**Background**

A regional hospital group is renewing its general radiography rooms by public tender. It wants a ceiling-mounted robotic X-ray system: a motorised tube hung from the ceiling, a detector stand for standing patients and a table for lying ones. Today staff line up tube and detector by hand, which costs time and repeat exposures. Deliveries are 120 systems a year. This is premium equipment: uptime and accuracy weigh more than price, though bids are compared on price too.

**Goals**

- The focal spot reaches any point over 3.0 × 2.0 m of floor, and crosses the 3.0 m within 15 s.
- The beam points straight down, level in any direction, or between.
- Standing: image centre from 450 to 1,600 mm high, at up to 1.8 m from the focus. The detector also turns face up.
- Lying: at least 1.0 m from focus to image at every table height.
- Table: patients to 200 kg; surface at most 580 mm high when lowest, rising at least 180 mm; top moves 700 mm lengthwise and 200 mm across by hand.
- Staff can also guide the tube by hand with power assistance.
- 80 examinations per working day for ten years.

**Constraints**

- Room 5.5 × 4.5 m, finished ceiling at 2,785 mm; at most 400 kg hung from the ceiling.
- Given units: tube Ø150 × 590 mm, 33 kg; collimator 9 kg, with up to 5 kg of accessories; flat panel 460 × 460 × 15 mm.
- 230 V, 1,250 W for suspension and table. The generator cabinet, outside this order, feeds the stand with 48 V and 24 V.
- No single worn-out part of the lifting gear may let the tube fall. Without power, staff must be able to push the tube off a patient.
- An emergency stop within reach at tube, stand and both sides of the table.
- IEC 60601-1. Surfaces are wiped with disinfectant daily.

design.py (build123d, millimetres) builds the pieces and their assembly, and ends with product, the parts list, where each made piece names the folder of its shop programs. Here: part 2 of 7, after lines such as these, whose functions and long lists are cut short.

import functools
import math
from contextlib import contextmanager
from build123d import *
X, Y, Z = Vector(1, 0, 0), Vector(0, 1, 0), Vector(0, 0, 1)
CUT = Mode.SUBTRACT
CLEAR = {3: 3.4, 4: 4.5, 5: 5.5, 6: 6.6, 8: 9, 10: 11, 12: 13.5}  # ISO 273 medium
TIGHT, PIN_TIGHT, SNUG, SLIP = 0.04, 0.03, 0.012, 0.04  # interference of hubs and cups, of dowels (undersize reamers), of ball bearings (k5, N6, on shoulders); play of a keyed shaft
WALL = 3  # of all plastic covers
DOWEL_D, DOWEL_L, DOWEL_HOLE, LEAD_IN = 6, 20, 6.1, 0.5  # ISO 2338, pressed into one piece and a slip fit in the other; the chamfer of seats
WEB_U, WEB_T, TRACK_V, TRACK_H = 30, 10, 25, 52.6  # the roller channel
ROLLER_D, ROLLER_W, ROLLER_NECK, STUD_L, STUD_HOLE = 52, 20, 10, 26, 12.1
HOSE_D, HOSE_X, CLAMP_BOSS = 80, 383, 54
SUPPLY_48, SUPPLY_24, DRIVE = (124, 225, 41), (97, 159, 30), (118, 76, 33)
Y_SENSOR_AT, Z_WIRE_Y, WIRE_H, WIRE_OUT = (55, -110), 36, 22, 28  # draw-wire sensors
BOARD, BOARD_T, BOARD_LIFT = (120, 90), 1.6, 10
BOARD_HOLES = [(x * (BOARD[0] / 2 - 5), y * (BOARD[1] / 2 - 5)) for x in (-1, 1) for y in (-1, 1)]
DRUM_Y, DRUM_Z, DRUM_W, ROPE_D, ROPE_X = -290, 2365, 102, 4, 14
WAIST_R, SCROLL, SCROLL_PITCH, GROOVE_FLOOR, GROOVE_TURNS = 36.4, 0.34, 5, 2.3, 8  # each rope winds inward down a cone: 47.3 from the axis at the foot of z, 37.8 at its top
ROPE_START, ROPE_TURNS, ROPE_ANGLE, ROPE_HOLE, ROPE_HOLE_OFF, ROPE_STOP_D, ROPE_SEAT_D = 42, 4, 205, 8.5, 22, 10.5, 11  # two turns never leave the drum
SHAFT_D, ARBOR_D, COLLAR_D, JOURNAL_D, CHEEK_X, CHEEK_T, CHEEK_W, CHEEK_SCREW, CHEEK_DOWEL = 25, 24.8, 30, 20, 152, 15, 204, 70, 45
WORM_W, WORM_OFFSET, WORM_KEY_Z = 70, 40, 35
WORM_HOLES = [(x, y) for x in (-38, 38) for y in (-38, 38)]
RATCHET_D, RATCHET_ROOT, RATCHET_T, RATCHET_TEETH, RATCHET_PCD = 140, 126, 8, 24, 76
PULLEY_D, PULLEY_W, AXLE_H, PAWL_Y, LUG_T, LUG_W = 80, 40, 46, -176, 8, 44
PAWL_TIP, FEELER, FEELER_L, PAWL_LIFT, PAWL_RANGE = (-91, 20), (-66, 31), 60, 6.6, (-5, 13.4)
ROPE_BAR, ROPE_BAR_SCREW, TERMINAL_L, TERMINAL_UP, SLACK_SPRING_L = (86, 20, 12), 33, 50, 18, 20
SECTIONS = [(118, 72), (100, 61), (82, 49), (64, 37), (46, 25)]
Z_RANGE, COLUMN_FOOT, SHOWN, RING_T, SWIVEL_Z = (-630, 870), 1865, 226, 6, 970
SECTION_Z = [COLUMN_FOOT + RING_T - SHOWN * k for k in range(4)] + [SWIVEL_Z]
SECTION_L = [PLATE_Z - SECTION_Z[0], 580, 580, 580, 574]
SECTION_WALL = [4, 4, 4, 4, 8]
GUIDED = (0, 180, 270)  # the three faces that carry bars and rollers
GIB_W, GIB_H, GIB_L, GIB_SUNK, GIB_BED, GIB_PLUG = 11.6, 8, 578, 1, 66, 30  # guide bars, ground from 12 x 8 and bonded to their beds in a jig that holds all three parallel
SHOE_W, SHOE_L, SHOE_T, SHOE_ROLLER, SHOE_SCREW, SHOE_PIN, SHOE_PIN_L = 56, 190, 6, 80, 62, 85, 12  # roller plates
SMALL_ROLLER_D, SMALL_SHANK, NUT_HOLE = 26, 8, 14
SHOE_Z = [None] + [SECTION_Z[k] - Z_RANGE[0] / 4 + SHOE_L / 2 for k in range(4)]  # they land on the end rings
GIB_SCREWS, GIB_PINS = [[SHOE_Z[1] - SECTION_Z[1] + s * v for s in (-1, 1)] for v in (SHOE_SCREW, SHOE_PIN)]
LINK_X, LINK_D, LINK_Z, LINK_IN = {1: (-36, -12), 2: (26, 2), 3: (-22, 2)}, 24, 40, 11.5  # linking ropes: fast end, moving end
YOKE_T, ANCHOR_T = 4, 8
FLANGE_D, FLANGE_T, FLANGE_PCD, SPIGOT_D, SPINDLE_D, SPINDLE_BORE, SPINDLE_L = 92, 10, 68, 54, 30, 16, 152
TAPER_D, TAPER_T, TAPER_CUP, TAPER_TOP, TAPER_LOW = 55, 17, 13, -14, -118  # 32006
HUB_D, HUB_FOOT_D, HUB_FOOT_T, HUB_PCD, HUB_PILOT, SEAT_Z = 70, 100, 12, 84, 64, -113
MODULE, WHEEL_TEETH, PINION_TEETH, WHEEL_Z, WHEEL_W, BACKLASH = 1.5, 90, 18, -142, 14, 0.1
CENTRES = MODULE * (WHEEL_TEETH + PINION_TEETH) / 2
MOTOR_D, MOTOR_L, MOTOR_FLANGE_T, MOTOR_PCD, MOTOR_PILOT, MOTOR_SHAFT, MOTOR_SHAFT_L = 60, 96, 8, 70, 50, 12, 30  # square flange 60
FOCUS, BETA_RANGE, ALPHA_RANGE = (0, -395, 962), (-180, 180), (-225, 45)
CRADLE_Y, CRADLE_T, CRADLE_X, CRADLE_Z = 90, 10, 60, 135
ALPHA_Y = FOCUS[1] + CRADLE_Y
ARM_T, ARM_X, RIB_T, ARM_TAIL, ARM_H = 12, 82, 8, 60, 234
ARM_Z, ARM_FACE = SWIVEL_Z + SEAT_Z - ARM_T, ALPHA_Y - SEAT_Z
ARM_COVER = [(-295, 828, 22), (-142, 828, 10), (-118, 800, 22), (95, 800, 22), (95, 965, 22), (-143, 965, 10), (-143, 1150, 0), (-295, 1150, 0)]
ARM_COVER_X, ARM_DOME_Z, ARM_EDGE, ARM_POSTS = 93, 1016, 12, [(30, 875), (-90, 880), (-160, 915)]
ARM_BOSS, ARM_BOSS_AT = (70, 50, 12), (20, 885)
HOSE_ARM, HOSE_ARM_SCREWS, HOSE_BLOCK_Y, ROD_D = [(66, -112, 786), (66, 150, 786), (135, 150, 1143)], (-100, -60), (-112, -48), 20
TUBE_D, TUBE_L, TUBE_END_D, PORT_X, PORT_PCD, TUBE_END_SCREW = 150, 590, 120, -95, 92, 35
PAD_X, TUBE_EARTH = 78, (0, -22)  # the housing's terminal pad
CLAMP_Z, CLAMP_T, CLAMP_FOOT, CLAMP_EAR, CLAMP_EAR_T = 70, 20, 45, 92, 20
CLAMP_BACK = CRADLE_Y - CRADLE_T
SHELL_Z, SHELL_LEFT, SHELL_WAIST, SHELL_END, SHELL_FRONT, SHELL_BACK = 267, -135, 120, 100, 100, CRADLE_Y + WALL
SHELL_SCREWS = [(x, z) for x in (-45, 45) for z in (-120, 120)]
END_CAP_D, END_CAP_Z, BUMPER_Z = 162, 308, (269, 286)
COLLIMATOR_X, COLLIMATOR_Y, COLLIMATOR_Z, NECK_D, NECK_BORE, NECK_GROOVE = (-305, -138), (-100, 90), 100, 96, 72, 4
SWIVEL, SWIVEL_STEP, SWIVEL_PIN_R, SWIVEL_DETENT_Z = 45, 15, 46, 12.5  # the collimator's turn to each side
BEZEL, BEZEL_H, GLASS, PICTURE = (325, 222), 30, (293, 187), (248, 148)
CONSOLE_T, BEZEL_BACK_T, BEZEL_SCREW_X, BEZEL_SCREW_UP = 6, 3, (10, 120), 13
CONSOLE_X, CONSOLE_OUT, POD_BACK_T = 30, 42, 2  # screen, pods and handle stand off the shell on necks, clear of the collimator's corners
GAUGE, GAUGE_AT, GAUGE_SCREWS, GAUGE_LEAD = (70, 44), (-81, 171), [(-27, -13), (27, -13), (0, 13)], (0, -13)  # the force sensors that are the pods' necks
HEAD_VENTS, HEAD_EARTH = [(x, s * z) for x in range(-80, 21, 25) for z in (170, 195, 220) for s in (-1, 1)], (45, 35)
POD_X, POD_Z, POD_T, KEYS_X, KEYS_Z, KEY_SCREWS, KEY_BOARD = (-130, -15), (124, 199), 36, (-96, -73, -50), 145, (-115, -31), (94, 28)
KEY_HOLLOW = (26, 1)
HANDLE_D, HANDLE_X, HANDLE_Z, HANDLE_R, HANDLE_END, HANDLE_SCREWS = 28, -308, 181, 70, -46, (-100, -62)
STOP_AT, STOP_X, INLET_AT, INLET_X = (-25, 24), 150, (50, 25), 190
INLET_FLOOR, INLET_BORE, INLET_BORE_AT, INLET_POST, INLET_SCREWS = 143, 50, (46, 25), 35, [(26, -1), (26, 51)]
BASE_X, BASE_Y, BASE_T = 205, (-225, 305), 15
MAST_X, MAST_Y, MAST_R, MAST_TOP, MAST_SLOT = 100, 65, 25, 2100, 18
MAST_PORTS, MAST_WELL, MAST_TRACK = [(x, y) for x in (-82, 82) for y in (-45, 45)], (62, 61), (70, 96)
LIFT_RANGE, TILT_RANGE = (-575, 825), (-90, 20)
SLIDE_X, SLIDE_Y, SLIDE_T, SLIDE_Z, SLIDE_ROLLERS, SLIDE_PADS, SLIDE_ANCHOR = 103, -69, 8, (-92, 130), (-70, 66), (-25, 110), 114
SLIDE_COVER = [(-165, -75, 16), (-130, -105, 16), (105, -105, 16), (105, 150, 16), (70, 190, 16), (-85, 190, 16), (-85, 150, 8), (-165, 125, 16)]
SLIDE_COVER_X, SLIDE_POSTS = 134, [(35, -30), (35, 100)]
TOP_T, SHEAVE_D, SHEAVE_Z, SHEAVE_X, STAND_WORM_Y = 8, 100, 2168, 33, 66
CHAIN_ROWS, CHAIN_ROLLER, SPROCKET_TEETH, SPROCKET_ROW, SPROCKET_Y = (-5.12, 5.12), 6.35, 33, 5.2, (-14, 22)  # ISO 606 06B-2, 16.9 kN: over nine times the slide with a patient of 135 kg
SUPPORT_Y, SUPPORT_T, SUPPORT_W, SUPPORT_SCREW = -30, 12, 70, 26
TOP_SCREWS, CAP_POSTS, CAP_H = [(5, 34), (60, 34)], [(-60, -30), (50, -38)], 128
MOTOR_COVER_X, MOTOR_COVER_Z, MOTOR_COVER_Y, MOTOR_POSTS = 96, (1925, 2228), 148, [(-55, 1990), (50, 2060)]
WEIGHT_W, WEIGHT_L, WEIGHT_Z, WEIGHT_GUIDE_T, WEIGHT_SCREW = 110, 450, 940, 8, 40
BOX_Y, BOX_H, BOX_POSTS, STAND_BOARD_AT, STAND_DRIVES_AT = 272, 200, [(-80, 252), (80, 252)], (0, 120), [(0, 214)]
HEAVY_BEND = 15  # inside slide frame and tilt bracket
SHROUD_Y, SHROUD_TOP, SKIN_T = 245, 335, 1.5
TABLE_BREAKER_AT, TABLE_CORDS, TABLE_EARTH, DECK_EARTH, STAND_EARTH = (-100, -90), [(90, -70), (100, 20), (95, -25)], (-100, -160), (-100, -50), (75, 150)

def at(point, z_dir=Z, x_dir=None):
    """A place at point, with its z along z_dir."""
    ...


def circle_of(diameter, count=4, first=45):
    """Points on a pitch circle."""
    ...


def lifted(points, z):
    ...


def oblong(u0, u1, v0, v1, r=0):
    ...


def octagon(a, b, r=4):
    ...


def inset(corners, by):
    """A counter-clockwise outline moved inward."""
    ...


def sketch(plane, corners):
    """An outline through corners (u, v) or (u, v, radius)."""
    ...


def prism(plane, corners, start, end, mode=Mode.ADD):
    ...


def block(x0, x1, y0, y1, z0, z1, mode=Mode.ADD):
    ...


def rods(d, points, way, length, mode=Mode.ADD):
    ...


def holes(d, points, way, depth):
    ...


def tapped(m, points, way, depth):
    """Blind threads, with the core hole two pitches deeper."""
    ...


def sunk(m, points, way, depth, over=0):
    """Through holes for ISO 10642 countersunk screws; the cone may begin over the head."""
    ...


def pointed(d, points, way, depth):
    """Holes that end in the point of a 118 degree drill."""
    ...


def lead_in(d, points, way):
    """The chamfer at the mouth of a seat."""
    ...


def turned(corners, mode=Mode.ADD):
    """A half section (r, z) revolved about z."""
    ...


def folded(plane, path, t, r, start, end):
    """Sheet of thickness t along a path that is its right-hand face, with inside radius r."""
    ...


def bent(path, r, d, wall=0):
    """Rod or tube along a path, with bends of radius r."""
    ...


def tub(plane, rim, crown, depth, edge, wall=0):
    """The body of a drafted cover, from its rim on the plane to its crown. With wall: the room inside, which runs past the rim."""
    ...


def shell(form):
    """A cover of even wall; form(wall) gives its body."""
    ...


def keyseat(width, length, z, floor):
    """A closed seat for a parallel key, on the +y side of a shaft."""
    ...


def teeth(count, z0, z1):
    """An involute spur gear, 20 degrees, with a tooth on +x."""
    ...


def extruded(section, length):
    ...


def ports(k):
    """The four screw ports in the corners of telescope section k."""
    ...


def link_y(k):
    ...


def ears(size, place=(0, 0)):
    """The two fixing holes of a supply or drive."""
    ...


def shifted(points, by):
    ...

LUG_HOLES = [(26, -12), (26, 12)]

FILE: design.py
def rope_radius(z):
    """Of a rope's centre on the drum."""
    return WAIST_R + SCROLL * abs(z)


def drum_section(stock=0):
    """With stock on both faces and in the bore; the rims are bevelled."""
    bore, w, rim = SHAFT_D / 2 - stock, DRUM_W / 2 + stock, DRUM_W / 2 - 1.5
    cones = [(rope_radius(z) - 0.2, z) for z in (-rim, 0, rim)]
    face = cones[0][0] + rim - w
    return [(bore, 1 - w), (bore + 1, -w), (face, -w), *cones, (face, w), (bore + 1, w), (bore, w - 1)]


def groove_angle(z):
    return ROPE_ANGLE + 360 * (z - ROPE_START) / SCROLL_PITCH


def groove_turn(z):
    """One turn of a rope's groove, from z outward; its flanks stand at 60 degrees."""
    floor, deep = rope_radius(z) - ROPE_D / 2, (1.5, 3)
    flank = [GROOVE_FLOOR / 2 + h * math.tan(math.radians(30)) for h in deep]
    corners = [(floor, -GROOVE_FLOOR / 2), (floor + deep[0], -flank[0]), (floor + deep[1], flank[1]), (floor, GROOVE_FLOOR / 2)]
    with BuildPart() as groove:
        for k in range(25):
            on = SCROLL_PITCH * k / 24
            add(sketch(Plane.XZ.rotated((0, 0, groove_angle(z + on))), [(r + SCROLL * on, z + on + v) for r, v in corners]))
        loft()
    return groove.part


DRUM_KEYWAY, WHEEL_KEYWAY, PINION_KEYWAY = (8, 15.8), (8, 18.3), (4, 7.8)  # DIN 6885: width, and reach from the axis


def drum_blank(stock):
    """Two cones with their grooves cast in: the ropes' arm shortens as the springs run down, so that these lift 835 to 845 N all the way, of 855."""
    end = ROPE_START + SCROLL_PITCH * (1 - ROPE_ANGLE / 360)  # both ends lie in the way of the die's pull
    turns = [groove_turn(end - SCROLL_PITCH * k) for k in range(GROOVE_TURNS, 0, -1)]
    with BuildPart() as part:
        turned(drum_section(stock))
        for groove in turns:
            add([groove, groove.mirror(Plane.XY)], mode=CUT)
    return part.part


def make_rope_drum():
    """Each rope is fed through a cross hole at its groove's end, threaded end first, until its swaged stop seats."""
    mouths = [(DRUM_W, -ROPE_HOLE_OFF, s * ROPE_START) for s in (-1, 1)]
    with BuildPart() as part:
        add(drum_blank(0))
        block(-DRUM_KEYWAY[0] / 2, DRUM_KEYWAY[0] / 2, 0, DRUM_KEYWAY[1], -DRUM_W, DRUM_W, CUT)
        tapped(6, lifted(circle_of(RATCHET_PCD, 3, 30), DRUM_W / 2), -Z, 15)
        holes(ROPE_HOLE, mouths, -X, 2 * DRUM_W)
        pointed(ROPE_SEAT_D, mouths, -X, DRUM_W)
    return part.part


def make_ratchet():
    with BuildPart() as part:
        tips, roots = circle_of(RATCHET_D, RATCHET_TEETH, 87), circle_of(RATCHET_ROOT, RATCHET_TEETH, 87)
        lands = circle_of(RATCHET_D, RATCHET_TEETH, 89)
        prism(Plane.XY, [p for corner in zip(roots, tips, lands) for p in corner], 0, RATCHET_T)
        holes(SHAFT_D + 0.4, [(0, 0, 0)], Z, RATCHET_T)
        sunk(6, lifted(circle_of(RATCHET_PCD, 3, 30), RATCHET_T), -Z, RATCHET_T)
    return part.part


def make_pawl():
    """Its feeler rides on the main rope, which carries all the load. If that goes slack the tip drops into the ratchet, the safety rope holds, and the catch switch stops the drive."""
    (u, v), (x, y) = PAWL_TIP, FEELER
    with BuildPart() as part:
        prism(Plane.XY, [PAWL_TIP, (u + 19, v), (-10, -13, 10), (13, -13, 10), (13, 12, 10), (x + 7, y + 15, 8), (x - 9, y + 15, 8), (u + 4, v + 8)], 0, RATCHET_T)
        holes(10.1, [(0, 0, 0)], Z, RATCHET_T)
        holes(8 - PIN_TIGHT, [(*FEELER, 0)], Z, RATCHET_T)
    return part.part


def lug(bore):
    with BuildPart() as part:
        block(0, 40, -LUG_W / 2, LUG_W / 2, 0, LUG_T)
        block(0, LUG_T, -LUG_W / 2, LUG_W / 2, 0, AXLE_H + 14)
        holes(CLEAR[6], lifted(LUG_HOLES, 0), Z, LUG_T)
        holes(bore, [(0, 0, AXLE_H)], X, LUG_T)
    return part.part


def make_axle_lug():
    return lug(8)


def make_axle_support():
    return lug(10.1)


def grooved(r, middle, half, apart, sunk_by, floor, mouth):
    """The rim of a sheave for two ropes whose centres run at radius r; floor and mouth are a groove's half widths."""
    low, rim = r - sunk_by, r + 3
    return [(rim, middle - half)] + [p for s in (middle - apart, middle + apart) for p in ((rim, s - mouth), (low, s - floor), (low, s + floor), (rim, s + mouth))] + [(rim, middle + half)]


def pulley_section():
    w, seat = PULLEY_W / 2, (26 - SNUG) / 2  # two bearings 6000
    return [(13.5, -w), *grooved(PULLEY_D / 2, 0, w, ROPE_X, ROPE_D / 2, 2.3, 2.3), (13.5, w), (seat, w - 0.5), (seat, w - 8), (11.5, w - 8), (11.5, 8 - w), (seat, 8 - w), (seat, 0.5 - w)]


def make_rope_pulley():
    with BuildPart() as part:
        turned(pulley_section())
    return part.part


# Telescope
def telescope_section(k):
    """Outline, room and screw ports of section k, with beds for its guide bars that clear the rollers by 2; the rear wall is thicker where it takes a pulley."""
    a, b = SECTIONS[k]
    room = inset(octagon(a, b, 6), SECTION_WALL[k])
    if k in LINK_X:
        room[2:4] = [(room[2][0] + 2, room[2][1] - 2, 2), (room[3][0] - 2, room[3][1] - 2, 2)]
    corners = []
    for n, (x, y) in enumerate(ports(k)):
        if k < 4 and 90 * n in GUIDED:
            corners += [tuple(facing(90 * n, a - SECTION_WALL[k] + deep, 0, s * GIB_BED / 2))[:2] for deep, s in ((0, -1), (GIB_SUNK, -1), (GIB_SUNK, 1), (0, 1))]
        out = Vector(x, y).normalized()
        wall, nose, side = out * ((a + b) / math.sqrt(2) - SECTION_WALL[k]), Vector(x, y) - out * 7, Z.cross(out) * 7
        corners += [room[2 * n + 1], *[(p.X, p.Y, r) for p, r in ((wall - side, 1), (nose - side, 5), (nose + side, 5), (wall + side, 1))], room[(2 * n + 2) % 8]]
    return octagon(a, b, 6), [corners], [(p, 6.8 if k == 4 else 5) for p in ports(k)]


def facing(angle, radius, z, side=0):
    return (Rot(0, 0, angle) * Pos(radius, side, z)).position


def section(k):
    a, length, thread = SECTIONS[k][0], SECTION_L[k], 8 if k == 4 else 6
    with BuildPart() as part:
        extruded(telescope_section(k), length)
        for port, core in telescope_section(k)[2]:
            holes(core, [(*port, 0)], Z, length)
        holes(thread, lifted(ports(k), 0), Z, 22)
        holes(thread, lifted(ports(k) if k in (0, 4) else ports(k)[:2], length), -Z, 22)
        for angle in GUIDED:
            inward = -facing(angle, 1, 0)
            if k < 4:
                holes(CLEAR[6], [facing(angle, a, z) for z in GIB_SCREWS], inward, SECTION_WALL[k])
                holes(6 - PIN_TIGHT, [facing(angle, a, GIB_PLUG)], inward, SECTION_WALL[k])
            else:
                holes(6, [facing(angle, a, SHOE_Z[k] - SECTION_Z[k] + s * SHOE_SCREW) for s in (-1, 1)], inward, SECTION_WALL[k])
            if k:  # the rollers' nuts are reached from inside
                pointed(NUT_HOLE, [facing(angle, a, SHOE_Z[k] - SECTION_Z[k] + v, u) for u, v in SHOE_ROLLERS], inward, SECTION_WALL[k])
                holes(DOWEL_D - PIN_TIGHT, [facing(angle, a, SHOE_Z[k] - SECTION_Z[k] + v) for _, v in SHOE_PINS], inward, SECTION_WALL[k])
        if k in LINK_X:
            holes(5, [(sum(LINK_X[k]) / 2, a, LINK_Z)], -Y, SECTION_WALL[k] + 2)
    return part.part


def make_section_a():
    return section(0)


def make_section_b():
    return section(1)


def make_section_c():
    return section(2)


def make_section_d():
    return section(3)


def make_section_e():
    return section(4)


def end_ring(k):
    """Closes the gap under section k, and stops the roller plates of the next."""
    with BuildPart() as part:
        prism(Plane.XY, inset(octagon(*SECTIONS[k], 6), -1.5), 0, RING_T)
        prism(Plane.XY, inset(octagon(*SECTIONS[k + 1], 6), -1.2), 0, RING_T, CUT)
        sunk(6, lifted(ports(k), 0), Z, RING_T)
    return part.part


def make_end_ring_a():
    return end_ring(0)


def make_end_ring_b():
    return end_ring(1)


def make_end_ring_c():
    return end_ring(2)


def make_end_ring_d():
    return end_ring(3)


def make_guide_bar():
    with BuildPart() as part:
        block(-GIB_H, 0, -GIB_W / 2, GIB_W / 2, 0, GIB_L)
        holes(6, [(0, 0, z) for z in GIB_SCREWS], -X, GIB_H)
        holes(6.1, [(0, 0, GIB_PLUG)], -X, GIB_H)
        holes(CLEAR[6], [(0, 0, z) for z in GIB_PINS], -X, GIB_H)  # room for the tips of the plates' pins
    return part.part


SHOE_ROLLERS = [(x * ((GIB_W + SMALL_ROLLER_D) / 2 + 0.04), y * SHOE_ROLLER) for x in (-1, 1) for y in (-1, 1)]
SHOE_PINS = [(0, s * SHOE_PIN) for s in (-1, 1)]  # tight in plate and section, which are reamed together once the plate is screwed down; they carry the rollers' side load


def make_roller_plate():
    with BuildPart() as part:
        prism(Plane.XY, oblong(-SHOE_W / 2, SHOE_W / 2, -SHOE_L / 2, SHOE_L / 2, 3), 0, SHOE_T)
        holes(SMALL_SHANK, lifted(SHOE_ROLLERS, 0), Z, SHOE_T)
        holes(DOWEL_D - PIN_TIGHT, lifted(SHOE_PINS, 0), Z, SHOE_T)
        sunk(6, [(0, s * SHOE_SCREW, SHOE_T) for s in (-1, 1)], -Z, SHOE_T)
    return part.part


def yoke(k):
    """On top of section k: an ear outward for the moving end of the rope before, one inward for the fast end of the next."""
    (a, b), port = SECTIONS[k], ports(k)[0][0]
    with BuildPart() as part:
        right = [(b + 2, a + 1), (port + 13, port + 1), (port - 1, port - 13), (port - 13, port - 1), (b - 12, a - 7)]
        prism(Plane.XY, right[::-1] + [(-x, y) for x, y in right], 0, YOKE_T)
        for x, y, d in [(LINK_X[n][end], link_y(n), d) for n, end, d in ((k - 1, 1, 2.2), (k + 1, 0, CLEAR[3])) if n in LINK_X]:
            prism(Plane.XY, oblong(x - 6, x + 6, min(y - 4.5, a - 7), max(y + 4.5, a - 2), 2), 0, YOKE_T)
            holes(d, [(x, y, 0)], Z, YOKE_T)
        holes(CLEAR[6], lifted(ports(k)[:2], 0), Z, YOKE_T)
    return part.part


def make_yoke_b():
    return yoke(1)


def make_yoke_c():
    return yoke(2)


def make_yoke_d():
    return yoke(3)


def make_rope_anchor():
    """Closes the lowest section; the ropes' ends hang through its window."""
    x, y = LINK_X[3][1], link_y(3)
    with BuildPart() as part:
        prism(Plane.XY, octagon(*SECTIONS[4], 6), 0, ANCHOR_T)
        prism(Plane.XY, oblong(x - 6, x + 6, 30, y + 4.5, 2), 0, ANCHOR_T)
        holes(2.2, [(x, y, 0)], Z, ANCHOR_T)
        prism(Plane.XY, oblong(-ROPE_X - 9, ROPE_X + 9, -9, 9, 6), 0, ANCHOR_T, CUT)
        holes(8, [(s * ROPE_BAR_SCREW, 0, 0) for s in (-1, 1)], Z, ANCHOR_T)
        holes(3, [(0, Z_WIRE_Y, 0)], Z, ANCHOR_T)  # the height sensor's wire ends here
        sunk(8, lifted(ports(4), ANCHOR_T), -Z, ANCHOR_T)
    return part.part


def make_rope_bar():
    """Takes the threaded ends of both ropes; with the telescope shut it is unscrewed from above."""
    x, y, t = ROPE_BAR
    with BuildPart() as part:
        block(-x / 2, x / 2, -y / 2, y / 2, 0, t)
        holes(CLEAR[8], [(s * u, 0, 0) for u in (ROPE_X, ROPE_BAR_SCREW) for s in (-1, 1)], Z, t)
    return part.part


# The rotary joint
WHEEL_SEAT = (8, 20, WHEEL_Z + 12, 11)


def spindle_section():
    bore, r, pilot = SPINDLE_BORE / 2, (SPINDLE_D - SNUG) / 2, SPIGOT_D / 2 - 0.05  # g6: the cones slide on, and the nut sets them
    return [(bore + 1, -SPINDLE_L), (r - 1.2, -SPINDLE_L), (r, 1.2 - SPINDLE_L), (r, TAPER_TOP), (19, TAPER_TOP), (19, -FLANGE_T), (FLANGE_D / 2 - 0.5, -FLANGE_T), (FLANGE_D / 2, 0.5 - FLANGE_T),
            (FLANGE_D / 2, -0.5), (FLANGE_D / 2 - 0.5, 0), (pilot, 0), (pilot, 2.5), (pilot - 0.5, 3), (bore + 1, 3), (bore, 2), (bore, 1 - SPINDLE_L)]


def make_spindle():
    """Hollow for cables; its end has the thread M30 x 1.5 of lock nut KMFE 6."""
    with BuildPart() as part:
        turned(spindle_section())
        keyseat(*WHEEL_SEAT)
        sunk(8, lifted(circle_of(FLANGE_PCD), -FLANGE_T), Z, FLANGE_T)
    return part.part


def hub_section():
    seat, top, low, foot = (TAPER_D - TIGHT) / 2, TAPER_TOP + 1, TAPER_LOW, HUB_FOOT_D / 2
    return [(seat + 0.5, low), (HUB_PILOT / 2 - 0.55, low), (HUB_PILOT / 2 - 0.05, low + 0.5), (HUB_PILOT / 2 - 0.05, SEAT_Z), (foot - 0.5, SEAT_Z), (foot, SEAT_Z + 0.5), (foot, SEAT_Z + HUB_FOOT_T - 0.5),
            (foot - 0.5, SEAT_Z + HUB_FOOT_T), (HUB_D / 2, SEAT_Z + HUB_FOOT_T), (HUB_D / 2, top - 1), (HUB_D / 2 - 1, top), (seat + 0.5, top), (seat, top - 0.5),
            (seat, TAPER_TOP - TAPER_T), (24, TAPER_TOP - TAPER_T), (24, low + TAPER_T), (seat, low + TAPER_T), (seat, low + 0.5)]


def make_joint_hub():
    with BuildPart() as part:
        turned(hub_section())
        holes(CLEAR[6], lifted(circle_of(HUB_PCD), SEAT_Z), Z, HUB_FOOT_T)
    return part.part


def wheel_section():
    bore, tip, boss = SPINDLE_D / 2 + 0.015, MODULE * (WHEEL_TEETH / 2 + 1), TAPER_LOW - WHEEL_Z
    return [(bore + 0.5, 0), (tip, 0), (tip, WHEEL_W), (22, WHEEL_W), (22, boss - 3), (19, boss), (bore + 0.5, boss), (bore, boss - 0.5), (bore, 0.5)]


def make_gear_wheel():
    with BuildPart() as part:
        teeth(WHEEL_TEETH, 0, WHEEL_W)
        rods(60, [(0, 0, WHEEL_W)], Z, TAPER_LOW - WHEEL_Z - WHEEL_W)
        turned([(r + 1 if r > 60 else r, z) for r, z in wheel_section()], Mode.INTERSECT)
        block(-WHEEL_KEYWAY[0] / 2, WHEEL_KEYWAY[0] / 2, 0, WHEEL_KEYWAY[1], 0, 30, CUT)
    return part.part


def pinion_section():
    bore, tip, width = MOTOR_SHAFT / 2, MODULE * (PINION_TEETH / 2 + 1), WHEEL_W + 2
    return [(bore + 0.5, 0), (tip, 0), (tip, width), (bore + 0.5, width), (bore, width - 0.5), (bore, 0.5)]


def make_pinion():
    with BuildPart() as part:
        teeth(PINION_TEETH, 0, WHEEL_W + 2)
        turned([(r + 1 if r > 10 else r, z) for r, z in pinion_section()], Mode.INTERSECT)
        block(0, PINION_KEYWAY[1], -PINION_KEYWAY[0] / 2, PINION_KEYWAY[0] / 2, 0, 30, CUT)
    return part.part


def joint_seat(place, thickness):
    """Holes for a joint's hub and motor in a wall whose seat face is place's z = 0."""
    def spots(points, z):
        return [(place * Pos(*p, z)).position for p in points]
    out = Plane(place).z_dir
    holes(HUB_PILOT, spots([(0, 0)], 0), -out, thickness + 6)
    holes(6, spots(circle_of(HUB_PCD), 0), -out, thickness + 6)
    holes(MOTOR_PILOT + 0.2, spots([(0, CENTRES)], 0), -out, thickness + 6)
    lead_in(HUB_PILOT, spots([(0, 0)], 0), -out)
    lead_in(MOTOR_PILOT + 0.2, spots([(0, CENTRES)], 0), -out)
    holes(5, spots(shifted(circle_of(MOTOR_PCD), (0, CENTRES)), 0), -out, thickness + 6)


# Arm
ALPHA_UP = FOCUS[2] - ARM_Z
BETA_SEAT, ALPHA_SEAT = at((0, 0, ARM_T), Z, -X), at((0, ARM_FACE, ALPHA_UP), -Y, X)
DRAFT = math.tan(math.radians(1.05))
ARM_PAD, ARM_POST_X, ARM_WALL_T = oblong(-53, 53, -CENTRES - 34, 53, 10), ARM_X - 3, 10  # the wall's thickness is that at the motor


def arm_blank(stock=0):
    """Deck, wall and two ribs, drafted from the deck's underside; stock is what the mill takes off the seat faces."""
    back, inner, lean = ARM_FACE + ARM_T + 2, ARM_X - RIB_T - 2, ARM_H * DRAFT
    with BuildPart() as part:
        prism(Plane.XZ, [(-ARM_X, 0), (ARM_X, 0), (ARM_X - 110 * DRAFT, 110, 20), (42, ARM_H, 15), (-42, ARM_H, 15), (110 * DRAFT - ARM_X, 110, 20)], -ARM_TAIL, 10 - ARM_FACE)
        front = [(ARM_FACE - 0.6 * stock, ARM_H), (ARM_FACE - (stock and 0.6 * stock + lean), 0)]
        prism(Plane.YZ, [(ARM_TAIL, 0), (ARM_TAIL - 48 * DRAFT, 48, 8), (-60, 52, 30), (-135, 104, 20), (back - 108 * DRAFT, 108, 6), (back - lean, ARM_H), *front], -ARM_X, ARM_X, Mode.INTERSECT)
        with BuildPart(mode=CUT) as pocket:
            loft([sketch(Plane.XY.offset(z), inset(oblong(-inner, inner, back, ARM_TAIL + 20, 5), -z * DRAFT)) for z in (ARM_T - 2, ARM_H)], ruled=True)
            fillet(pocket.edges().group_by(Axis.Z)[0], 3)
        loft([sketch(Plane.XY.offset(z), inset(ARM_PAD, 0.9 * (z - ARM_T))) for z in (ARM_T - 2, ARM_T + stock)], ruled=True)
    return part.part


def make_arm():
    with BuildPart() as part:
        add(arm_blank())
        joint_seat(BETA_SEAT, ARM_T)
        joint_seat(ALPHA_SEAT, ARM_WALL_T)
        for s in (-1, 1):
            posts = [(s * ARM_POST_X, y, z - ARM_Z) for y, z in ARM_POSTS]
            holes(11, posts, s * X, 4)
            holes(4, posts, -s * X, RIB_T + 2)
        holes(6, [(HOSE_ARM[0][0], y, 0) for y in HOSE_ARM_SCREWS], Z, ARM_T)
    return part.part


@functools.cache
def arm_cover_form(side, wall):
    """Half of the arm's casing, domed over the alpha motor."""
    plane, past = Plane((0, 0, -FOCUS[2]), x_dir=side * Y, z_dir=side * X), 15 if wall else 0
    rim, r, crown = [(side * y, z, r) for y, z, r in ARM_COVER][::side], ARM_COVER_X + 5 - wall, ARM_COVER_X - wall
    with BuildPart() as body:
        loft([sketch(plane.offset(x), inset(rim, wall + 3 * x / ARM_COVER_X)) for x in (-past, crown)], ruled=True)
        top = ARM_DOME_Z - FOCUS[2] + r
        prism(Plane.XZ, [(-side * 20, -200), (side * crown, -200), (side * crown, top, r), (-side * 20, top)], -120, 320, Mode.INTERSECT)
        fillet([e for face in body.faces() if face.normal_at().X * side > 0.5 for e in face.edges() if e.bounding_box().size.Y < 100 or e.center().Z < 10], ARM_EDGE - wall)
    return body.part


ARM_WINDOWS = [((0, 0, SWIVEL_Z - FOCUS[2]), -Z, FLANGE_D + 4), ((0, ALPHA_Y + 5, 0), Y, FLANGE_D + 4)]
LOOP_HOLES, HOSE_BLOCK_GAP = [(25, -268), (25, -168)], oblong(HOSE_ARM[0][0] - 12, HOSE_ARM[0][0] + 12, HOSE_BLOCK_Y[0] - 2, HOSE_BLOCK_Y[1] + 2, 4.5)


def arm_cover(side):
    with BuildPart() as part:
        shell(lambda wall: arm_cover_form(side, wall))
        for point, way, d in ARM_WINDOWS:
            holes(d, [point], way, 14)
        holes(CLEAR[4], [(side * ARM_COVER_X, y, z - FOCUS[2]) for y, z in ARM_POSTS], -side * X, WALL)
        if side > 0:
            prism(Plane.XY.offset(HOSE_ARM[0][2] - FOCUS[2]), HOSE_BLOCK_GAP, 0, 26, CUT)
            holes(14, lifted(LOOP_HOLES, 160), -Z, 22)
    return part.part


def make_arm_boss():
    """The raised pad on the right cover; the cover's screw lies in its hole."""
    wide, high, out = ARM_BOSS
    with BuildPart() as part:
        extrude(sketch(Plane.YZ, oblong(-wide / 2, wide / 2, -high / 2, high / 2, 12)), amount=out, dir=X, taper=25)
        fillet(part.edges().group_by(Axis.X)[-1], 3)
        holes(10, [(0, ARM_POSTS[0][0] - ARM_BOSS_AT[0], ARM_POSTS[0][1] - ARM_BOSS_AT[1])], X, out)
    return part.part


def make_right_arm_cover():
    return arm_cover(1)


def make_left_arm_cover():
    return arm_cover(-1)


HOSE_ARM_PATH = [tuple(Vector(p) - Vector(HOSE_ARM[0])) for p in HOSE_ARM]
HOSE_ARM_WAY = (Vector(HOSE_ARM[2]) - Vector(HOSE_ARM[1])).normalized()


def make_hose_arm():
    with BuildPart() as part:
        bent(HOSE_ARM_PATH, 40, ROD_D)
        holes(CLEAR[6], [(0, y - HOSE_ARM[0][1], -ROD_D / 2) for y in HOSE_ARM_SCREWS], Z, ROD_D)
        tapped(8, [HOSE_ARM_PATH[-1]], -HOSE_ARM_WAY, 14)
    return part.part


def make_hose_block():
    """Stands the hose arm off the deck; the rod, which runs along y through the origin, lies in its seat."""
    with BuildPart() as part:
        block(-ROD_D / 2, ROD_D / 2, *HOSE_BLOCK_Y, ROD_D / 2 - 3, ARM_Z - HOSE_ARM[0][2])
        holes(ROD_D, [(0, HOSE_BLOCK_Y[0], 0)], Y, HOSE_BLOCK_Y[1] - HOSE_BLOCK_Y[0])
        holes(CLEAR[6], [(0, y, 0) for y in HOSE_ARM_SCREWS], Z, ARM_Z - HOSE_ARM[0][2])
    return part.part


# Head
CLAMP_BOLTS = [(x, z) for x in (-CLAMP_FOOT, CLAMP_FOOT) for z in (-CLAMP_Z, CLAMP_Z)]


def make_cradle():
    with BuildPart() as part:
        prism(Plane.XY, oblong(-CRADLE_X, CRADLE_X, -CRADLE_Z, CRADLE_Z, 12), 0, CRADLE_T)
        holes(SPIGOT_D + 0.2, [(0, 0, 0)], Z, CRADLE_T)
        holes(8, lifted(circle_of(FLANGE_PCD), 0), Z, CRADLE_T)
        holes(4, lifted(SHELL_SCREWS + [(HEAD_EARTH[0], -HEAD_EARTH[1])], 0), Z, CRADLE_T)
        sunk(6, lifted(CLAMP_BOLTS, CRADLE_T), -Z, CRADLE_T)
    return part.part


def half_ring(ear_hole):
    """Half of a ring; two halves stand 2 apart, so that the screws squeeze the tube housing."""
    right = [(CLAMP_EAR + 8, 1), (CLAMP_EAR + 8, CLAMP_EAR_T, 2), (CLAMP_EAR - 10, CLAMP_EAR_T, 4.5), (CLAMP_EAR - 10, 45, 10), (56, CLAMP_BACK, 6)]
    with BuildPart() as part:
        prism(Plane.XY, right + [(-c[0], *c[1:]) for c in right[::-1]], -CLAMP_T / 2, CLAMP_T / 2)
        holes(TUBE_D, [(0, 0, -CLAMP_T / 2)], Z, CLAMP_T)
        holes(ear_hole, [(s * CLAMP_EAR, 1, 0) for s in (-1, 1)], Y, CLAMP_EAR_T)
        tapped(6, [(s * CLAMP_FOOT, CLAMP_BACK, 0) for s in (-1, 1)], -Y, 14)
    return part.part


def make_tube_saddle():
    return half_ring(6)


def make_tube_clamp():
    return half_ring(CLEAR[6])


def port_ring_section():
    r = NECK_BORE / 2 - 0.05
    return [(25.5, 0), (53.5, 0), (54, 0.5), (54, 7.5), (53.5, 8), (r, 8), (r, 16.8), (r - NECK_GROOVE, 16.8), (r - NECK_GROOVE, 23.2), (r, 23.2), (r, 29), (r - 1, 30), (25.5, 30), (25, 29.5), (25, 0.5)]


def make_port_ring():
    """Screwed to the tube's port. The collimator swivels on it: three screws run in the groove, a ball drops into the dimples, and a pin ends the turn."""
    with BuildPart() as part:
        turned(port_ring_section())
        sunk(6, lifted(circle_of(PORT_PCD), 8), -Z, 8)
        holes(DOWEL_D - PIN_TIGHT, [(-SWIVEL_PIN_R, 0, 0)], Z, 8)
        for angle in range(-SWIVEL, SWIVEL + 1, SWIVEL_STEP):
            holes(2.9, [facing(angle, NECK_BORE / 2, SWIVEL_DETENT_Z)], -facing(angle, 1, 0), 3)
    return part.part


@functools.cache
def head_form(side, wall):
    """Half of the head, toward -y (side -1) or +y: a barrel whose top swells at the waist, with drafted ends."""
    depth, round_top = (SHELL_FRONT, 55) if side < 0 else (SHELL_BACK, 40)
    past, lean = 25, math.tan(math.radians(2))
    with BuildPart() as body:
        rows = []
        for end, top in ((-1, SHELL_END), (0, SHELL_WAIST), (1, SHELL_END)):
            plane = Plane((0, 0, end * (SHELL_Z - wall)), x_dir=X, z_dir=(0, end * side * lean, 1))
            stretch = math.hypot(1, end * lean)
            corners = [(SHELL_LEFT + wall - past * lean, -past, 0), (top - wall + past * lean, -past, 0), (top - wall - depth * lean, depth - wall, round_top - wall), (SHELL_LEFT + wall + depth * lean, depth - wall, 14 - wall)]
            rows.append(sketch(plane, [(x, side * y * stretch, r) for x, y, r in corners]))
        loft(rows)
        fillet([e for e in body.edges() if abs(e.center().Z) > SHELL_Z - 12 and side * e.center().Y > 1 - past], 8 - wall)
        split(bisect_by=Plane((0, -side * 15 if wall else 0, 0), z_dir=side * Y))
    return body.part


HEAD_WINDOWS = [((0, 0, s * (SHELL_Z + 1)), -s * Z, TUBE_END_D + 4, 9) for s in (-1, 1)] + [((SHELL_LEFT - 1, 0, 0), X, NECK_D + 4, 8)]
FRONT_WINDOWS = [((0, -SHELL_FRONT, 0), Y, 32, WALL)]
BACK_WINDOWS = [((0, SHELL_BACK, 0), -Y, FLANGE_D + 4, WALL), ((SHELL_WAIST + 1, *INLET_BORE_AT), -X, INLET_BORE, 18)]
HANDLE_BOLTS = [(x, s * HANDLE_Z) for x in HANDLE_SCREWS for s in (-1, 1)]
GAUGE_BOLTS, GAUGE_LEADS = [[(CONSOLE_X + x, s * z) for s in (1, -1) for x, z in shifted(spots, GAUGE_AT)] for spots in (GAUGE_SCREWS, [GAUGE_LEAD])]

def make_front_shell():
    with BuildPart() as part:
        shell(lambda wall: head_form(-1, wall))
        for point, way, d, depth in HEAD_WINDOWS + FRONT_WINDOWS:
            holes(d, [point], way, depth)
        for d, spots in ((CLEAR[6], CLAMP_BOLTS), (CLEAR[5], GAUGE_BOLTS), (16, GAUGE_LEADS)):
            holes(d, [(x, -SHELL_FRONT, z) for x, z in spots], Y, WALL)
        holes(14, [(SHELL_WAIST, *STOP_AT)], -X, 8)
    return part.part


def make_rear_shell():
    with BuildPart() as part:
        shell(lambda wall: head_form(1, wall))
        for point, way, d, depth in HEAD_WINDOWS + BACK_WINDOWS:
            holes(d, [point], way, depth)
        for d, spots in ((CLEAR[4], SHELL_SCREWS), (9, HEAD_VENTS)):
            holes(d, [(x, SHELL_BACK, z) for x, z in spots], -Y, WALL)
        holes(11, [(SHELL_WAIST, *p) for p in INLET_SCREWS], -X, 8)
    return part.part


def end_cap_section():
    r, seat = END_CAP_D / 2, TUBE_L / 2
    return [(0, seat), (TUBE_END_D / 2 + 1, seat), (TUBE_END_D / 2 + 1, BUMPER_Z[0]), (r - 6, BUMPER_Z[0]), (r - 6, BUMPER_Z[1]), (r, BUMPER_Z[1]), (r, END_CAP_Z, 14), (0, END_CAP_Z)]


def make_end_cap():
    with BuildPart() as part:
        turned(end_cap_section())
        sunk(5, [(s * TUBE_END_SCREW, 0, END_CAP_Z) for s in (-1, 1)], -Z, END_CAP_Z - TUBE_L / 2)
    return part.part


CONSOLE_PLATE = [(-112, 40, 194), (0, 54, 100)]


def make_console_plate():
    with BuildPart() as part:
        for x0, x1, half in CONSOLE_PLATE:
            prism(Plane.XY, oblong(x0, x1, -half, half, 12), 0, CONSOLE_T)
        for d, spots in ((CLEAR[6], CLAMP_BOLTS), (CLEAR[5], GAUGE_BOLTS), (26, GAUGE_LEADS), (32, [(0, 0)])):
            holes(d, lifted(spots, 0), Z, CONSOLE_T)
    return part.part


BEZEL_RIM = oblong(-BEZEL[0] / 2, BEZEL[0] / 2, -BEZEL[1] / 2, BEZEL[1] / 2, 22)
BEZEL_WINDOW, BEZEL_SCREW_Y = oblong(-131, 131, -78, 78, 6), BEZEL[1] / 2 - 0.6


def bezel_form(wall):
    return tub(Plane.XY, BEZEL_RIM, inset(BEZEL_RIM, 1.5), BEZEL_H, 8, wall)


def make_bezel():
    with BuildPart() as part:
        shell(bezel_form)
        prism(Plane.XY, BEZEL_WINDOW, 10, BEZEL_H, CUT)
        for s in (-1, 1):
            sunk(3, [(x, s * BEZEL_SCREW_Y, BEZEL_SCREW_UP) for x in BEZEL_SCREW_X], -s * Y, WALL + 1, 0.3)
    return part.part


def make_bezel_back():
    """Closes the bezel, which comes off its two flanges with the screen in it."""
    t, x, y = BEZEL_BACK_T, BEZEL[0] / 2 - WALL - 1, BEZEL[1] / 2 - WALL - 1.2
    with BuildPart() as part:
        prism(Plane.XY, oblong(-x, x, 2 * t - y, y - 2 * t, 14), 0, t)
        folded(Plane.YZ, [(-y, 19), (-y, 0), (y, 0), (y, 19)], t, t, 24 - x, x - 24)
        for d, spots in ((CLEAR[6], CLAMP_BOLTS), (25, [(0, 0)])):
            holes(d, lifted(shifted(spots, (-CONSOLE_X, 0)), 0), Z, t)
        for s in (-1, 1):
            holes(3, [(u, s * y, BEZEL_SCREW_UP) for u in BEZEL_SCREW_X], -s * Y, t)
    return part.part


def make_screen_neck():
    """Hides the four sleeves and the lead between shell and screen."""
    rim = oblong(-CLAMP_FOOT - 9, CLAMP_FOOT + 9, -CLAMP_Z - 9, CLAMP_Z + 9, 9)
    with BuildPart() as part:
        prism(Plane.XY, rim, 0, CONSOLE_OUT)
        prism(Plane.XY, inset(rim, WALL), 0, CONSOLE_OUT, CUT)
        rods(17, lifted(CLAMP_BOLTS, 0), Z, CONSOLE_OUT)
        holes(12.3, lifted(CLAMP_BOLTS, 0), Z, CONSOLE_OUT)
    return part.part


def make_pod_back():
    """Shuts the upper pod, and turned over the lower."""
    with BuildPart() as part:
        prism(Plane.XY, oblong(*POD_X, *POD_Z, 8), 0, POD_BACK_T)
        holes(CLEAR[5], [(x, HANDLE_Z, 0) for x in HANDLE_SCREWS], Z, POD_BACK_T)
        holes(18, lifted(shifted([GAUGE_LEAD], GAUGE_AT), 0), Z, POD_BACK_T)
    return part.part


KEY_FLOOR = POD_T - 6


def pod(side):
    """Takes one end of the handle and three keys; z points out of the head, y along the tube."""
    with BuildPart() as part:
        prism(Plane.XY, oblong(*POD_X, *sorted(side * z for z in POD_Z), 8), 0, POD_T)
        fillet(part.edges().group_by(Axis.Z)[-1], 4)
        holes(HANDLE_D + 0.4, [(POD_X[0], side * HANDLE_Z, POD_T / 2)], X, HANDLE_END - POD_X[0] + 1)
        prism(Plane.XY, oblong(POD_X[0] + 4, POD_X[1] - 4, side * KEYS_Z - 17, side * KEYS_Z + 17, 4), 0, POD_T - WALL, CUT)
        prism(Plane.XY, oblong(HANDLE_END + 4, POD_X[1] - 4, side * HANDLE_Z - 14, side * HANDLE_Z + 14, 4), 0, POD_T - WALL, CUT)
        rods(8, [(x, side * KEYS_Z, KEY_FLOOR - 6) for x in KEY_SCREWS], Z, 9)
        holes(2.3, [(x, side * KEYS_Z, KEY_FLOOR - 6) for x in KEY_SCREWS], Z, 10)
        holes(15, [(x, side * KEYS_Z, POD_T) for x in KEYS_X], -Z, WALL)
        with BuildSketch(Plane.XY.offset(POD_T)):  # the keys lie in an oval hollow
            with Locations((KEYS_X[1], side * KEYS_Z)):
                SlotCenterToCenter(KEYS_X[2] - KEYS_X[0], KEY_HOLLOW[0])
        extrude(amount=-KEY_HOLLOW[1], mode=CUT)
        holes(CLEAR[5], [(x, side * HANDLE_Z, 0) for x in HANDLE_SCREWS], Z, POD_T / 2)
    return part.part


def make_upper_pod():
    return pod(1)


def make_lower_pod():
    return pod(-1)


def make_key_strip():
    """Three keys on springy tongues behind the pod's face; each has a pin over its switch."""
    with BuildPart() as part:
        prism(Plane.XY, oblong(KEY_SCREWS[0] + 4.2, KEY_SCREWS[1] - 4.2, -16.8, 16.8, 3), -1, 0)
        for x in KEYS_X:
            prism(Plane.XY, [(x + u, v) for u, v in ((-9, 11), (-9, -9), (9, -9), (9, 11), (8, 11), (8, -8), (-8, -8), (-8, 11))], -1, 0, CUT)
        rods(14, [(x, 0, 0) for x in KEYS_X], Z, 5)
        fillet(part.edges().group_by(Axis.Z)[-1], 1.5)
        rods(3, [(x, 0, 0) for x in KEYS_X], -Z, 3.6)  # 0.4 over the switch
        for s in (-1, 1):
            block(KEYS_X[0] - 10, KEYS_X[-1] + 10, s * 11, s * 13, -9, -1)
    return part.part


def make_key_board():
    with BuildPart() as part:
        prism(Plane.XY, oblong(-KEY_BOARD[0] / 2, KEY_BOARD[0] / 2, -KEY_BOARD[1] / 2, KEY_BOARD[1] / 2), 0, BOARD_T)
        holes(3.2, [(x - KEYS_X[1], 0, 0) for x in KEY_SCREWS], Z, BOARD_T)
    return part.part


def make_control_board():
    with BuildPart() as part:
        prism(Plane.XY, oblong(-BOARD[0] / 2, BOARD[0] / 2, -BOARD[1] / 2, BOARD[1] / 2), 0, BOARD_T)
        holes(3.2, lifted(BOARD_HOLES, 0), Z, BOARD_T)
    return part.part


HANDLE_PATH = [(HANDLE_END, HANDLE_Z, 0), (HANDLE_X, HANDLE_Z, 0), (HANDLE_X, -HANDLE_Z, 0), (HANDLE_END, -HANDLE_Z, 0)]
HANDLE_WALL = 6


def make_head_handle():
    with BuildPart() as part:
        bent(HANDLE_PATH, HANDLE_R, HANDLE_D, HANDLE_WALL)
        holes(5, lifted(HANDLE_BOLTS, -HANDLE_D / 2), Z, HANDLE_WALL + 2)
    return part.part


def make_stop_guard():
    """Bonded to the front shell; the stop button's panel has a 16.2 hole."""
    with BuildPart() as part:
        rods(56, [(SHELL_END, *STOP_AT)], X, STOP_X + 12 - SHELL_END)
        fillet(part.edges().sort_by(Axis.X)[-1], 2)
        holes(49, [(STOP_X, *STOP_AT)], X, 12)
        holes(48, [(STOP_X - WALL, *STOP_AT)], -X, 50)
        holes(16.2, [(STOP_X, *STOP_AT)], -X, WALL)
        block(0, SHELL_WAIST + 0.5, -0.5, 50, -50, 100, CUT)
        add(head_form(-1, 0), mode=CUT)
    return part.part


INLET_LUG = (INLET_X - 12, INLET_AT[0] + 8, INLET_AT[1] - HOSE_D / 2 - 10)


def make_hose_inlet():
    """Bonded to the rear shell and screwed through it to the tube housing; its slit mouth is drawn shut on the hose's cuff."""
    x, y, z = INLET_LUG
    with BuildPart() as part:
        rods(HOSE_D + 7, [(SHELL_END - 15, *INLET_AT)], X, INLET_X - SHELL_END + 15)
        add(head_form(1, 0), mode=CUT)
        rods(10, [(PAD_X + INLET_POST, *p) for p in INLET_SCREWS], X, 12)
        block(x - 8, x + 8, y - 16, y, z - 7, z + 9)
        holes(HOSE_D + 1, [(INLET_FLOOR, *INLET_AT)], X, INLET_X)
        holes(INLET_BORE, [(0, *INLET_BORE_AT)], X, INLET_X)
        holes(CLEAR[5], [(0, *p) for p in INLET_SCREWS], X, INLET_X)
        block(INLET_FLOOR + 5, INLET_X, y - 10, y - 6, z - 7, INLET_AT[1], CUT)
        block(INLET_FLOOR + 5, INLET_FLOOR + 7, 0, 2 * INLET_AT[0], z, INLET_AT[1] - 15, CUT)
        holes(CLEAR[4], [INLET_LUG], -Y, 16)
    return part.part


# Detector stand
def mast_section():
    inner, outer = MAST_TRACK
    side = [(MAST_X, -MAST_Y, MAST_R), (MAST_X, -MAST_SLOT / 2, 1), (outer, -MAST_SLOT / 2, 1), (outer, -TRACK_H / 2, 1), (inner, -TRACK_H / 2, 1),
            (inner, TRACK_H / 2, 1), (outer, TRACK_H / 2, 1), (outer, MAST_SLOT / 2, 1), (MAST_X, MAST_SLOT / 2, 1), (MAST_X, MAST_Y, MAST_R)]
    return side + [(-x, -y, r) for x, y, r in side], [oblong(-MAST_WELL[0], MAST_WELL[0], -MAST_WELL[1], MAST_WELL[1], 3)], [(p, 8.5) for p in MAST_PORTS]


MAST_STOPS = [FOCUS[2] + end + roller + s * (ROLLER_D + 13) / 2 for s, end, roller in zip((-1, 1), LIFT_RANGE, SLIDE_ROLLERS)]


def make_stand_column():
    length = MAST_TOP - BASE_T
    with BuildPart() as part:
        extruded(mast_section(), length)
        holes(8.5, lifted(MAST_PORTS, 0), Z, length)
        holes(10, lifted(MAST_PORTS, 0), Z, 28)
        holes(10, lifted(MAST_PORTS, length), -Z, 28)
        holes(8, [(-MAST_TRACK[0], 0, z - BASE_T) for z in MAST_STOPS], X, 8)
        holes(4, [(x, MAST_Y, z - BASE_T) for x, z in MOTOR_POSTS], -Y, 4)
    return part.part


STAND_BOLTS = [STAND_EARTH] + [p for place in STAND_DRIVES_AT for p in ears(DRIVE, place)]


def make_stand_base():
    with BuildPart() as part:
        prism(Plane.XY, oblong(-BASE_X, BASE_X, *BASE_Y, 45), 0, BASE_T)
        sunk(10, lifted(MAST_PORTS, 0), Z, BASE_T)
        holes(13.5, [(x, y, 0) for x in (-80, 80) for y in (90, 205)], Z, BASE_T)  # M12 floor anchors, under the box
        holes(8, lifted(BOX_POSTS, 0), Z, BASE_T)
        for thread, spots in ((4, STAND_BOLTS), (3, shifted(BOARD_HOLES, STAND_BOARD_AT))):
            tapped(thread, lifted(spots, BASE_T), -Z, 9)
    return part.part


BOX_INLET, BOX_HOSE, BOX_LEAD, FAIRING_HOSE = (0, 180), (-60, 115), (60, 69.5), -470


def make_stand_box():
    """Covers the stand's board and drive; upside down, as it is folded."""
    with BuildPart() as part:
        depth, bend = BOX_H + SKIN_T - 1, 2 * SKIN_T
        folded(Plane.XZ, [(-MAST_X, depth), (-MAST_X, 0), (MAST_X, 0)], SKIN_T, SKIN_T, bend - BOX_Y, -MAST_Y - 1)
        folded(Plane.YZ, [(MAST_Y + 1, 0), (BOX_Y, 0), (BOX_Y, depth)], SKIN_T, SKIN_T, bend - MAST_X, MAST_X - bend)
        holes(CLEAR[8], lifted(BOX_POSTS, 0), Z, SKIN_T)
        with Locations((0, BOX_Y, BOX_H / 2)):  # vents
            with Locations(*[(x, 0, z) for x in range(-50, 51, 20) for z in (-55, 55)]):
                Box(5, 2 * SKIN_T, 40, mode=CUT)
        holes(52, [(*BOX_INLET, 0)], Z, SKIN_T)
        holes(42, [(-BOX_HOSE[0], BOX_HOSE[1], 0)], Z, SKIN_T)
        holes(12, [(-BOX_LEAD[0], BOX_LEAD[1], 0)], Z, SKIN_T)
    return part.part


def make_stand_box_side():
    """Welded in, since a brake can't fold so deep a box."""
    with BuildPart() as part:
        block(0, BOX_H - 1, MAST_Y + 1, BOX_Y - 2 * SKIN_T, 0, SKIN_T)
    return part.part


SUPPORT_BOLTS = [(SHEAVE_X + s * SUPPORT_SCREW, SUPPORT_Y + SUPPORT_T / 2) for s in (-1, 1)]


def make_top_plate():
    with BuildPart() as part:
        prism(Plane.XY, oblong(-MAST_X - 3, MAST_X + 3, -MAST_Y - 3, MAST_Y + 0.5, MAST_R), 0, TOP_T)
        for s in (-1, 1):
            prism(Plane.XY, oblong(SHEAVE_X + s * SHEAVE_D / 2 - 8, SHEAVE_X + s * SHEAVE_D / 2 + 8, -16, 16, 4), 0, TOP_T, CUT)
        sunk(10, lifted(MAST_PORTS, TOP_T), -Z, TOP_T)
        sunk(6, lifted(SUPPORT_BOLTS, 0), Z, TOP_T)
        holes(8, lifted(TOP_SCREWS, 0), Z, TOP_T)
        holes(5, lifted(CAP_POSTS, 0), Z, TOP_T)
    return part.part


def make_sheave_bracket():
    up = SHEAVE_Z - MAST_TOP - TOP_T
    with BuildPart() as part:
        folded(Plane.YZ, [(20, 0), (STAND_WORM_Y, 0), (STAND_WORM_Y, up + 50)], 6, 8, SHEAVE_X - 50, SHEAVE_X + 50)
        holes(CLEAR[8], lifted(TOP_SCREWS, 0), Z, 6)
        holes(34, [(SHEAVE_X, STAND_WORM_Y, up)], -Y, 6)
        holes(6, [(SHEAVE_X + x, STAND_WORM_Y, up + z) for x, z in WORM_HOLES], -Y, 6)
    return part.part


SPROCKET_SEATS = [(6, 32, sum(SPROCKET_Y) / 2 - STAND_WORM_Y, 6.5), (6, 32, WORM_KEY_Z, 6.5)]


def sprocket_shaft_section():
    j, start, shoulder = (JOURNAL_D - SLIP) / 2, SUPPORT_Y - 1 - STAND_WORM_Y, SPROCKET_Y[1] - STAND_WORM_Y
    k = (JOURNAL_D + SNUG) / 2
    return [(0, start), (k - 1, start), (k, start + 1), (k, shoulder), (15, shoulder), (15, 1), (j, 1), (j, WORM_W - 3), (j - 1, WORM_W - 2), (0, WORM_W - 2)]


def make_sprocket_shaft():
    with BuildPart() as part:
        turned(sprocket_shaft_section())
        for seat in SPROCKET_SEATS:
            keyseat(*seat)
        tapped(6, [(0, 0, WORM_W - 2)], -Z, 12)
    return part.part


def make_sprocket_support():
    """Holds a bearing 6004 beside the sprocket, which takes four fifths of the chain's load off the gear motor."""
    foot = MAST_TOP + TOP_T - SHEAVE_Z
    with BuildPart() as part:
        prism(Plane.XY, [(-SUPPORT_W / 2, foot, 2), (SUPPORT_W / 2, foot, 2), (SUPPORT_W / 2, 32, 20), (-SUPPORT_W / 2, 32, 20)], 0, SUPPORT_T)
        holes(42 - SNUG, [(0, 0, 0)], Z, SUPPORT_T)
        lead_in(42, [(0, 0, SUPPORT_T)], -Z)
        tapped(6, [(s * SUPPORT_SCREW, foot, SUPPORT_T / 2) for s in (-1, 1)], Y, 15)
    return part.part


CAP_RIM = oblong(-MAST_X - 3, MAST_X + 3, -MAST_Y - 3, MAST_Y + 8, MAST_R)
CAP_NOTCH = oblong(-41, 86, -10, 114, 4)


def stand_cap_form(wall):
    return tub(Plane.XY, CAP_RIM, inset(CAP_RIM, 7), CAP_H, 10, wall)  # 3 degrees of draft


def make_stand_cap():
    with BuildPart() as part:
        shell(stand_cap_form)
        prism(Plane.XZ, CAP_NOTCH, -90, -50, CUT)  # for the gear motor
        holes(CLEAR[5], lifted(CAP_POSTS, CAP_H), -Z, WALL)
    return part.part


MOTOR_COVER_PLANE = Plane((0, MAST_Y + 9, 0), x_dir=-X, z_dir=Y)
MOTOR_COVER_H = MOTOR_COVER_Y - MAST_Y - 9


def motor_cover_form(wall):
    low, high = (z - SHEAVE_Z for z in MOTOR_COVER_Z)
    rim = oblong(-MOTOR_COVER_X, MOTOR_COVER_X, low - 15, high, 18)
    return tub(MOTOR_COVER_PLANE, rim, oblong(2.5 - MOTOR_COVER_X, MOTOR_COVER_X - 2.5, low + 15, high - 2.5, 18), MOTOR_COVER_H, 12, wall)


def make_motor_cover():
    with BuildPart() as part:
        shell(motor_cover_form)
        holes(CLEAR[4], [(x, MOTOR_COVER_Y, z - SHEAVE_Z) for x, z in MOTOR_POSTS], -Y, WALL)
    return part.part


WEIGHT_EYE_X = SHEAVE_X - SHEAVE_D / 2
WEIGHT_BOLTS = [(-WEIGHT_SCREW, -WEIGHT_SCREW), (WEIGHT_SCREW, WEIGHT_SCREW)]


def make_counterweight():
    with BuildPart() as part:
        prism(Plane.XY, oblong(-WEIGHT_W / 2, WEIGHT_W / 2, -WEIGHT_W / 2, WEIGHT_W / 2, 4), 0, WEIGHT_L)
        tapped(6, lifted(WEIGHT_BOLTS, 0), Z, 14)
        tapped(6, lifted(WEIGHT_BOLTS, WEIGHT_L), -Z, 14)
        tapped(12, [(WEIGHT_EYE_X, 0, WEIGHT_L)], -Z, 23)
    return part.part


def make_weight_guide():
    with BuildPart() as part:
        prism(Plane.XY, inset(oblong(-MAST_WELL[0], MAST_WELL[0], -MAST_WELL[1], MAST_WELL[1], 6), 1), 0, WEIGHT_GUIDE_T)
        holes(CLEAR[6], lifted(WEIGHT_BOLTS, 0), Z, WEIGHT_GUIDE_T)
        holes(40, [(WEIGHT_EYE_X, 0, 0)], Z, WEIGHT_GUIDE_T)
    return part.part


SLIDE_OUT, PAD_Y = SLIDE_X + SLIDE_T, -26


def make_slide_frame():
    with BuildPart() as part:
        folded(Plane.XY, [(-SLIDE_OUT, 50), (-SLIDE_OUT, SLIDE_Y - SLIDE_T), (SLIDE_OUT, SLIDE_Y - SLIDE_T), (SLIDE_OUT, 50)], SLIDE_T, HEAVY_BEND, *SLIDE_Z)
        for s in (-1, 1):
            holes(STUD_HOLE, [(s * SLIDE_X, 0, z) for z in SLIDE_ROLLERS + (SLIDE_ANCHOR,) * (s > 0)], s * X, SLIDE_T)
            holes(8, [(s * SLIDE_X, PAD_Y, z) for z in SLIDE_PADS], s * X, SLIDE_T)
            holes(4, [(s * SLIDE_X, y, z) for y, z in SLIDE_POSTS], s * X, SLIDE_T)
        sunk(8, [(x, SLIDE_Y, z) for x, z in circle_of(FLANGE_PCD)], -Y, SLIDE_T)
    return part.part


SLIDE_GAP = oblong(-MAST_X - 3, MAST_X + 3, -MAST_Y - 3, 160, MAST_R)


def slide_cover_form(side, wall):
    rim = [(side * y, z, r) for y, z, r in SLIDE_COVER][::side]
    return tub(Plane((0, 0, 0), x_dir=side * Y, z_dir=side * X), rim, inset(rim, 3), SLIDE_COVER_X, 7, wall)
